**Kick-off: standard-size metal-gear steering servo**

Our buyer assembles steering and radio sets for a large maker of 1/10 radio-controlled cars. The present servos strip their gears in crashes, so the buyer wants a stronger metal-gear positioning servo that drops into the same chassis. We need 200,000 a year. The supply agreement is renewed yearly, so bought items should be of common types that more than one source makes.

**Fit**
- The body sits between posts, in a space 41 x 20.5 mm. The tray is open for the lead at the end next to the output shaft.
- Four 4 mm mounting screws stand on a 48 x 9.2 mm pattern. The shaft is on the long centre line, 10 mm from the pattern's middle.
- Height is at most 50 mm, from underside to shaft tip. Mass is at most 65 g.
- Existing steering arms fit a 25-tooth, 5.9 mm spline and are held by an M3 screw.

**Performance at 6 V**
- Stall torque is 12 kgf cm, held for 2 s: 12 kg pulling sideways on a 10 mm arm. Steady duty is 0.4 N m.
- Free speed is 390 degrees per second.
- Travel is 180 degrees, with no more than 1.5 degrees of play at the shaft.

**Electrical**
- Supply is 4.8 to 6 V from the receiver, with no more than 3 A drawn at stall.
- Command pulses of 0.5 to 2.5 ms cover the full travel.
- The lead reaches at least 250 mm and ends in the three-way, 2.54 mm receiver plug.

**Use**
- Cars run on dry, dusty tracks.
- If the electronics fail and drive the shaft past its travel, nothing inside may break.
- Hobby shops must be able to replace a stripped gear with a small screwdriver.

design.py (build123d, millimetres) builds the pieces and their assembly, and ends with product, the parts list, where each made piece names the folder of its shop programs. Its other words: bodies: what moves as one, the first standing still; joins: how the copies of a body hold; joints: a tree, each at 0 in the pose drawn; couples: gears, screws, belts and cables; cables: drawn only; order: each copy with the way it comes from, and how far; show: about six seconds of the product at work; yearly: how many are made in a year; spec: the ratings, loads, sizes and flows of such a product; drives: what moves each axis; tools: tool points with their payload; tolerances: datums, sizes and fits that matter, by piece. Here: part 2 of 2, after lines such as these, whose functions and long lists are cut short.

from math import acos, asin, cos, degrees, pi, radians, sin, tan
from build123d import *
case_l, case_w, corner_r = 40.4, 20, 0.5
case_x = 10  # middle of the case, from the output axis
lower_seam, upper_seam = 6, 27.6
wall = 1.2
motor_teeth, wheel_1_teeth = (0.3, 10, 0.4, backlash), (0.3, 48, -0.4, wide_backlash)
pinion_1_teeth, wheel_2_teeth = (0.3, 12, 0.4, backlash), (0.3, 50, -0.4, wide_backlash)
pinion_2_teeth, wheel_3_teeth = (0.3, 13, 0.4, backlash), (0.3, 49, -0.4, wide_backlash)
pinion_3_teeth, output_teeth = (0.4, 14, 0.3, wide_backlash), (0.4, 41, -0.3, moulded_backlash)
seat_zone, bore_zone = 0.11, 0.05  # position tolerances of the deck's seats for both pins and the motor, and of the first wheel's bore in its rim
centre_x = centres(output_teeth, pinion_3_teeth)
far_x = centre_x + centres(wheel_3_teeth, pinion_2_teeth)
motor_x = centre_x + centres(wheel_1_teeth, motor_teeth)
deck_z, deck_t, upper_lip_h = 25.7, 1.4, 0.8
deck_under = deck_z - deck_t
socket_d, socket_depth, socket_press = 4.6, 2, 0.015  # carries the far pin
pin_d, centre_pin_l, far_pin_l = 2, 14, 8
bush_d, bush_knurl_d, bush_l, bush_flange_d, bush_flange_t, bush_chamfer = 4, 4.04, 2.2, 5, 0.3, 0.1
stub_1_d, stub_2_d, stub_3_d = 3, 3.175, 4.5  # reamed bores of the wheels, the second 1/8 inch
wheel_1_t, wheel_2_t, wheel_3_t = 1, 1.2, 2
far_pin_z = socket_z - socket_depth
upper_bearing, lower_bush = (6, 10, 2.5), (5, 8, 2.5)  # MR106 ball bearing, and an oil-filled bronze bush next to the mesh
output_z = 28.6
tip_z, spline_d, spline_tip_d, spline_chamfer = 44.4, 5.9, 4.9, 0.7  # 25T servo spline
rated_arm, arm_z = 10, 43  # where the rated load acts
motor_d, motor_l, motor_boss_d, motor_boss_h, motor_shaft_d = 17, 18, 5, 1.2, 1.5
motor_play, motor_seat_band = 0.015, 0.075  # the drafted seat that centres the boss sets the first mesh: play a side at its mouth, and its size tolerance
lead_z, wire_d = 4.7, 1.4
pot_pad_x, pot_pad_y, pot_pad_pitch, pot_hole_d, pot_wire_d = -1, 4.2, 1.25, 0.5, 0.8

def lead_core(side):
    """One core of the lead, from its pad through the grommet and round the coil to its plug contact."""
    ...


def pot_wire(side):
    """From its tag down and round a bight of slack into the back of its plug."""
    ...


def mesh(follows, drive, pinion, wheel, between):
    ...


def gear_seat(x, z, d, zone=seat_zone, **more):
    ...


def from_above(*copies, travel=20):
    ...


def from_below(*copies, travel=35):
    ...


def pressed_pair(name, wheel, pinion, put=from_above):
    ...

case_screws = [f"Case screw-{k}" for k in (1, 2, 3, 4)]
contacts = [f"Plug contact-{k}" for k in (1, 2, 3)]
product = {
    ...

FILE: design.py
    "couples": [
        mesh("third gear", "output", pinion_3_teeth, output_teeth, ["Third pinion-1", "Output gear-1"]),
        mesh("second gear", "third gear", pinion_2_teeth, wheel_3_teeth, ["Second pinion-1", "Third wheel-1"]),
        mesh("first gear", "second gear", pinion_1_teeth, wheel_2_teeth, ["First pinion-1", "Second wheel-1"]),
        mesh("rotor", "first gear", motor_teeth, wheel_1_teeth, ["Motor pinion-1", "First wheel-1"]),
    ],
    # The deck's gear seats are gauged from the seam, the centre pin's seat and the output's spigot.
    "tolerances": {
        "Middle case": {"datums": [[case_x, (case_w - wall) / 2, upper_seam], [centre_x, bush_d / 2, deck_z], [0, lower_bush[0] / 2, output_z + lower_bush[2] / 2]],
                        "features": [gear_seat(centre_x, deck_z, bush_d), gear_seat(far_x, far_pin_z + socket_depth / 2, pin_d - socket_press),
                                     gear_seat(motor_x, deck_under + motor_boss_h / 2, motor_boss_d, size=[0, motor_seat_band])]},
        "First wheel": {"features": [gear_seat(0, wheel_1_t / 2, stub_1_d, bore_zone)]},
    },
    # 221 : 1 at 65 %. Lead, bridge, shunt and cut-off (0.2 ohm) leave the 2.4 ohm motor 2.3 A and 8.3 mN m: 1.19 N m at stall, a third of it for steady duty.
    "drives": [{"joint": "output", "by": ["Motor-1", "Motor rotor-1"], "rated": 0.4, "peak": 1.18, "speed": 390, "brake": False}],
    "tools": [{"on": "Output gear-1", "at": [rated_arm, 0, tip_z], "payload_kg": 12}],
    # Rails: 4.8 to 6 V (7.2 V from a charged pack), 2.3 A at stall, from the receiver by the red and brown cores (22 AWG) to J1;
    #        3.3 V, 10 mA, from regulator U2 for controller U1 and the potentiometer.
    # Command: orange core to J1.3 and an input of U1, which reads pulses of 2.4 to 6 V.
    # Motor: bridge Q1 to Q4 (30 V, 5 A), its two tags soldered into the board at M1. Each of two outputs of U1 switches one diagonal,
    #        the high side through Q5 or Q6, so the two transistors of a leg never share an edge.
    # Overload: U1 reads shunt R4 and cuts the current back to 0.8 A after 2 s of stall.
    # Second cut-off: U3, a small controller with its own regulator U4, reads R4 too and holds Q7 (0.02 ohm at most) closed in the bridge's return.
    #        After 3 s above 1.2 A it opens Q7 until the supply is switched off.
    # Potentiometer: three wires from the connector RV1, its wiper to an analogue input of U1.
    # There is no brake, fan or stop button: without pulses or supply the bridge is open and the shaft is free.
    "cables": [
        *[{"d": wire_d, "finish": colour, "through": lead_core(side)} for side, colour in ((-1, "#5a2e28 plastic"), (0, "#e8202a plastic"), (1, "#f7901e plastic"))],
        *[{"d": pot_wire_d, "finish": colour, "through": pot_wire(side)} for side, colour in ((-1, "red plastic"), (0, "white plastic"), (1, "black plastic"))],
    ],
    "order": [
        {"put": ["Middle case-1"]},
        pressed_pair("centre pin", "Deck bush-1", "Centre pin-1"),  # flush with the bush's end, on a flat anvil
        from_above("@centre pin"),
        from_above("Far pin-1"),
        from_below("Potentiometer-1", "Potentiometer shaft-1"),  # at mid-travel, its three wires already on its tags, with their plug
        from_below("Potentiometer screw-1"),
        {"group": "motor", "steps": [{"put": ["Motor-1", "Motor rotor-1"]}, from_above("Motor pinion-1", travel=5)]},
        from_below("@motor"),
        from_above("Motor screw-1", "Motor screw-2"),  # set with threadlocker, which is no piece here
        pressed_pair("first gear", "First wheel-1", "First pinion-1"),
        from_above("@first gear"),
        pressed_pair("second gear", "Second wheel-1", "Second pinion-1"),
        from_above("@second gear"),
        from_above("Lower bush-1"),
        from_above("Potentiometer key-1"),
        from_above("Output gear-1"),
        pressed_pair("third gear", "Third wheel-1", "Third pinion-1", from_below),
        from_above("@third gear"),
        {"group": "cover", "steps": [{"put": ["Top cover-1"]}, from_below("Pin bush-1", "Pin bush-2", travel=15),
                                     from_below("Upper bearing inner ring-1", "Upper bearing outer ring-1", travel=15)]},
        from_above("@cover"),  # teeth and pins are greased first; the grease is no piece here
        # The lead comes with its plug crimped on. The grommet slides on over its bare end, which is then soldered to the board.
        {"group": "lead", "steps": [{"put": ["Plug housing-1", *contacts]}, {"put": ["Grommet-1"], "from": [1, 0, 0], "travel": 15}, from_above("Control board-1", travel=10),
                                    from_above("Potentiometer header-1", travel=5), {"put": ["Potentiometer plug-1"], "from": [1, 0, 0], "travel": 6}]},
        from_below("@lead", travel=10),  # the potentiometer's plug goes into its header at the case mouth, and the motor's tags are soldered once the board is seated
        from_below("Bottom cover-1", travel=10),
        from_below(*case_screws),
        from_above("Label-1", travel=10),
    ],
    "show": [
        {"move": {"output": 90}, "seconds": 1.2},
        {"move": {"output": -90}, "seconds": 2},
        {"move": {"output": 30}, "seconds": 1.2},
        {"move": {"output": -30}, "seconds": 0.8},
        {"move": {"output": 0}, "seconds": 0.8},
    ],
    "spec": {
        "grams": 55,
        "volts": 6,
        "mates": [["Output gear-1", "M3"]],
        "loads": [{"joint": "output", "newton_metres": 1.18}, {"on": "Output gear-1", "newtons": 118, "way": [0, 1, 0], "at": [0, 0, arm_z]}],
    },
}
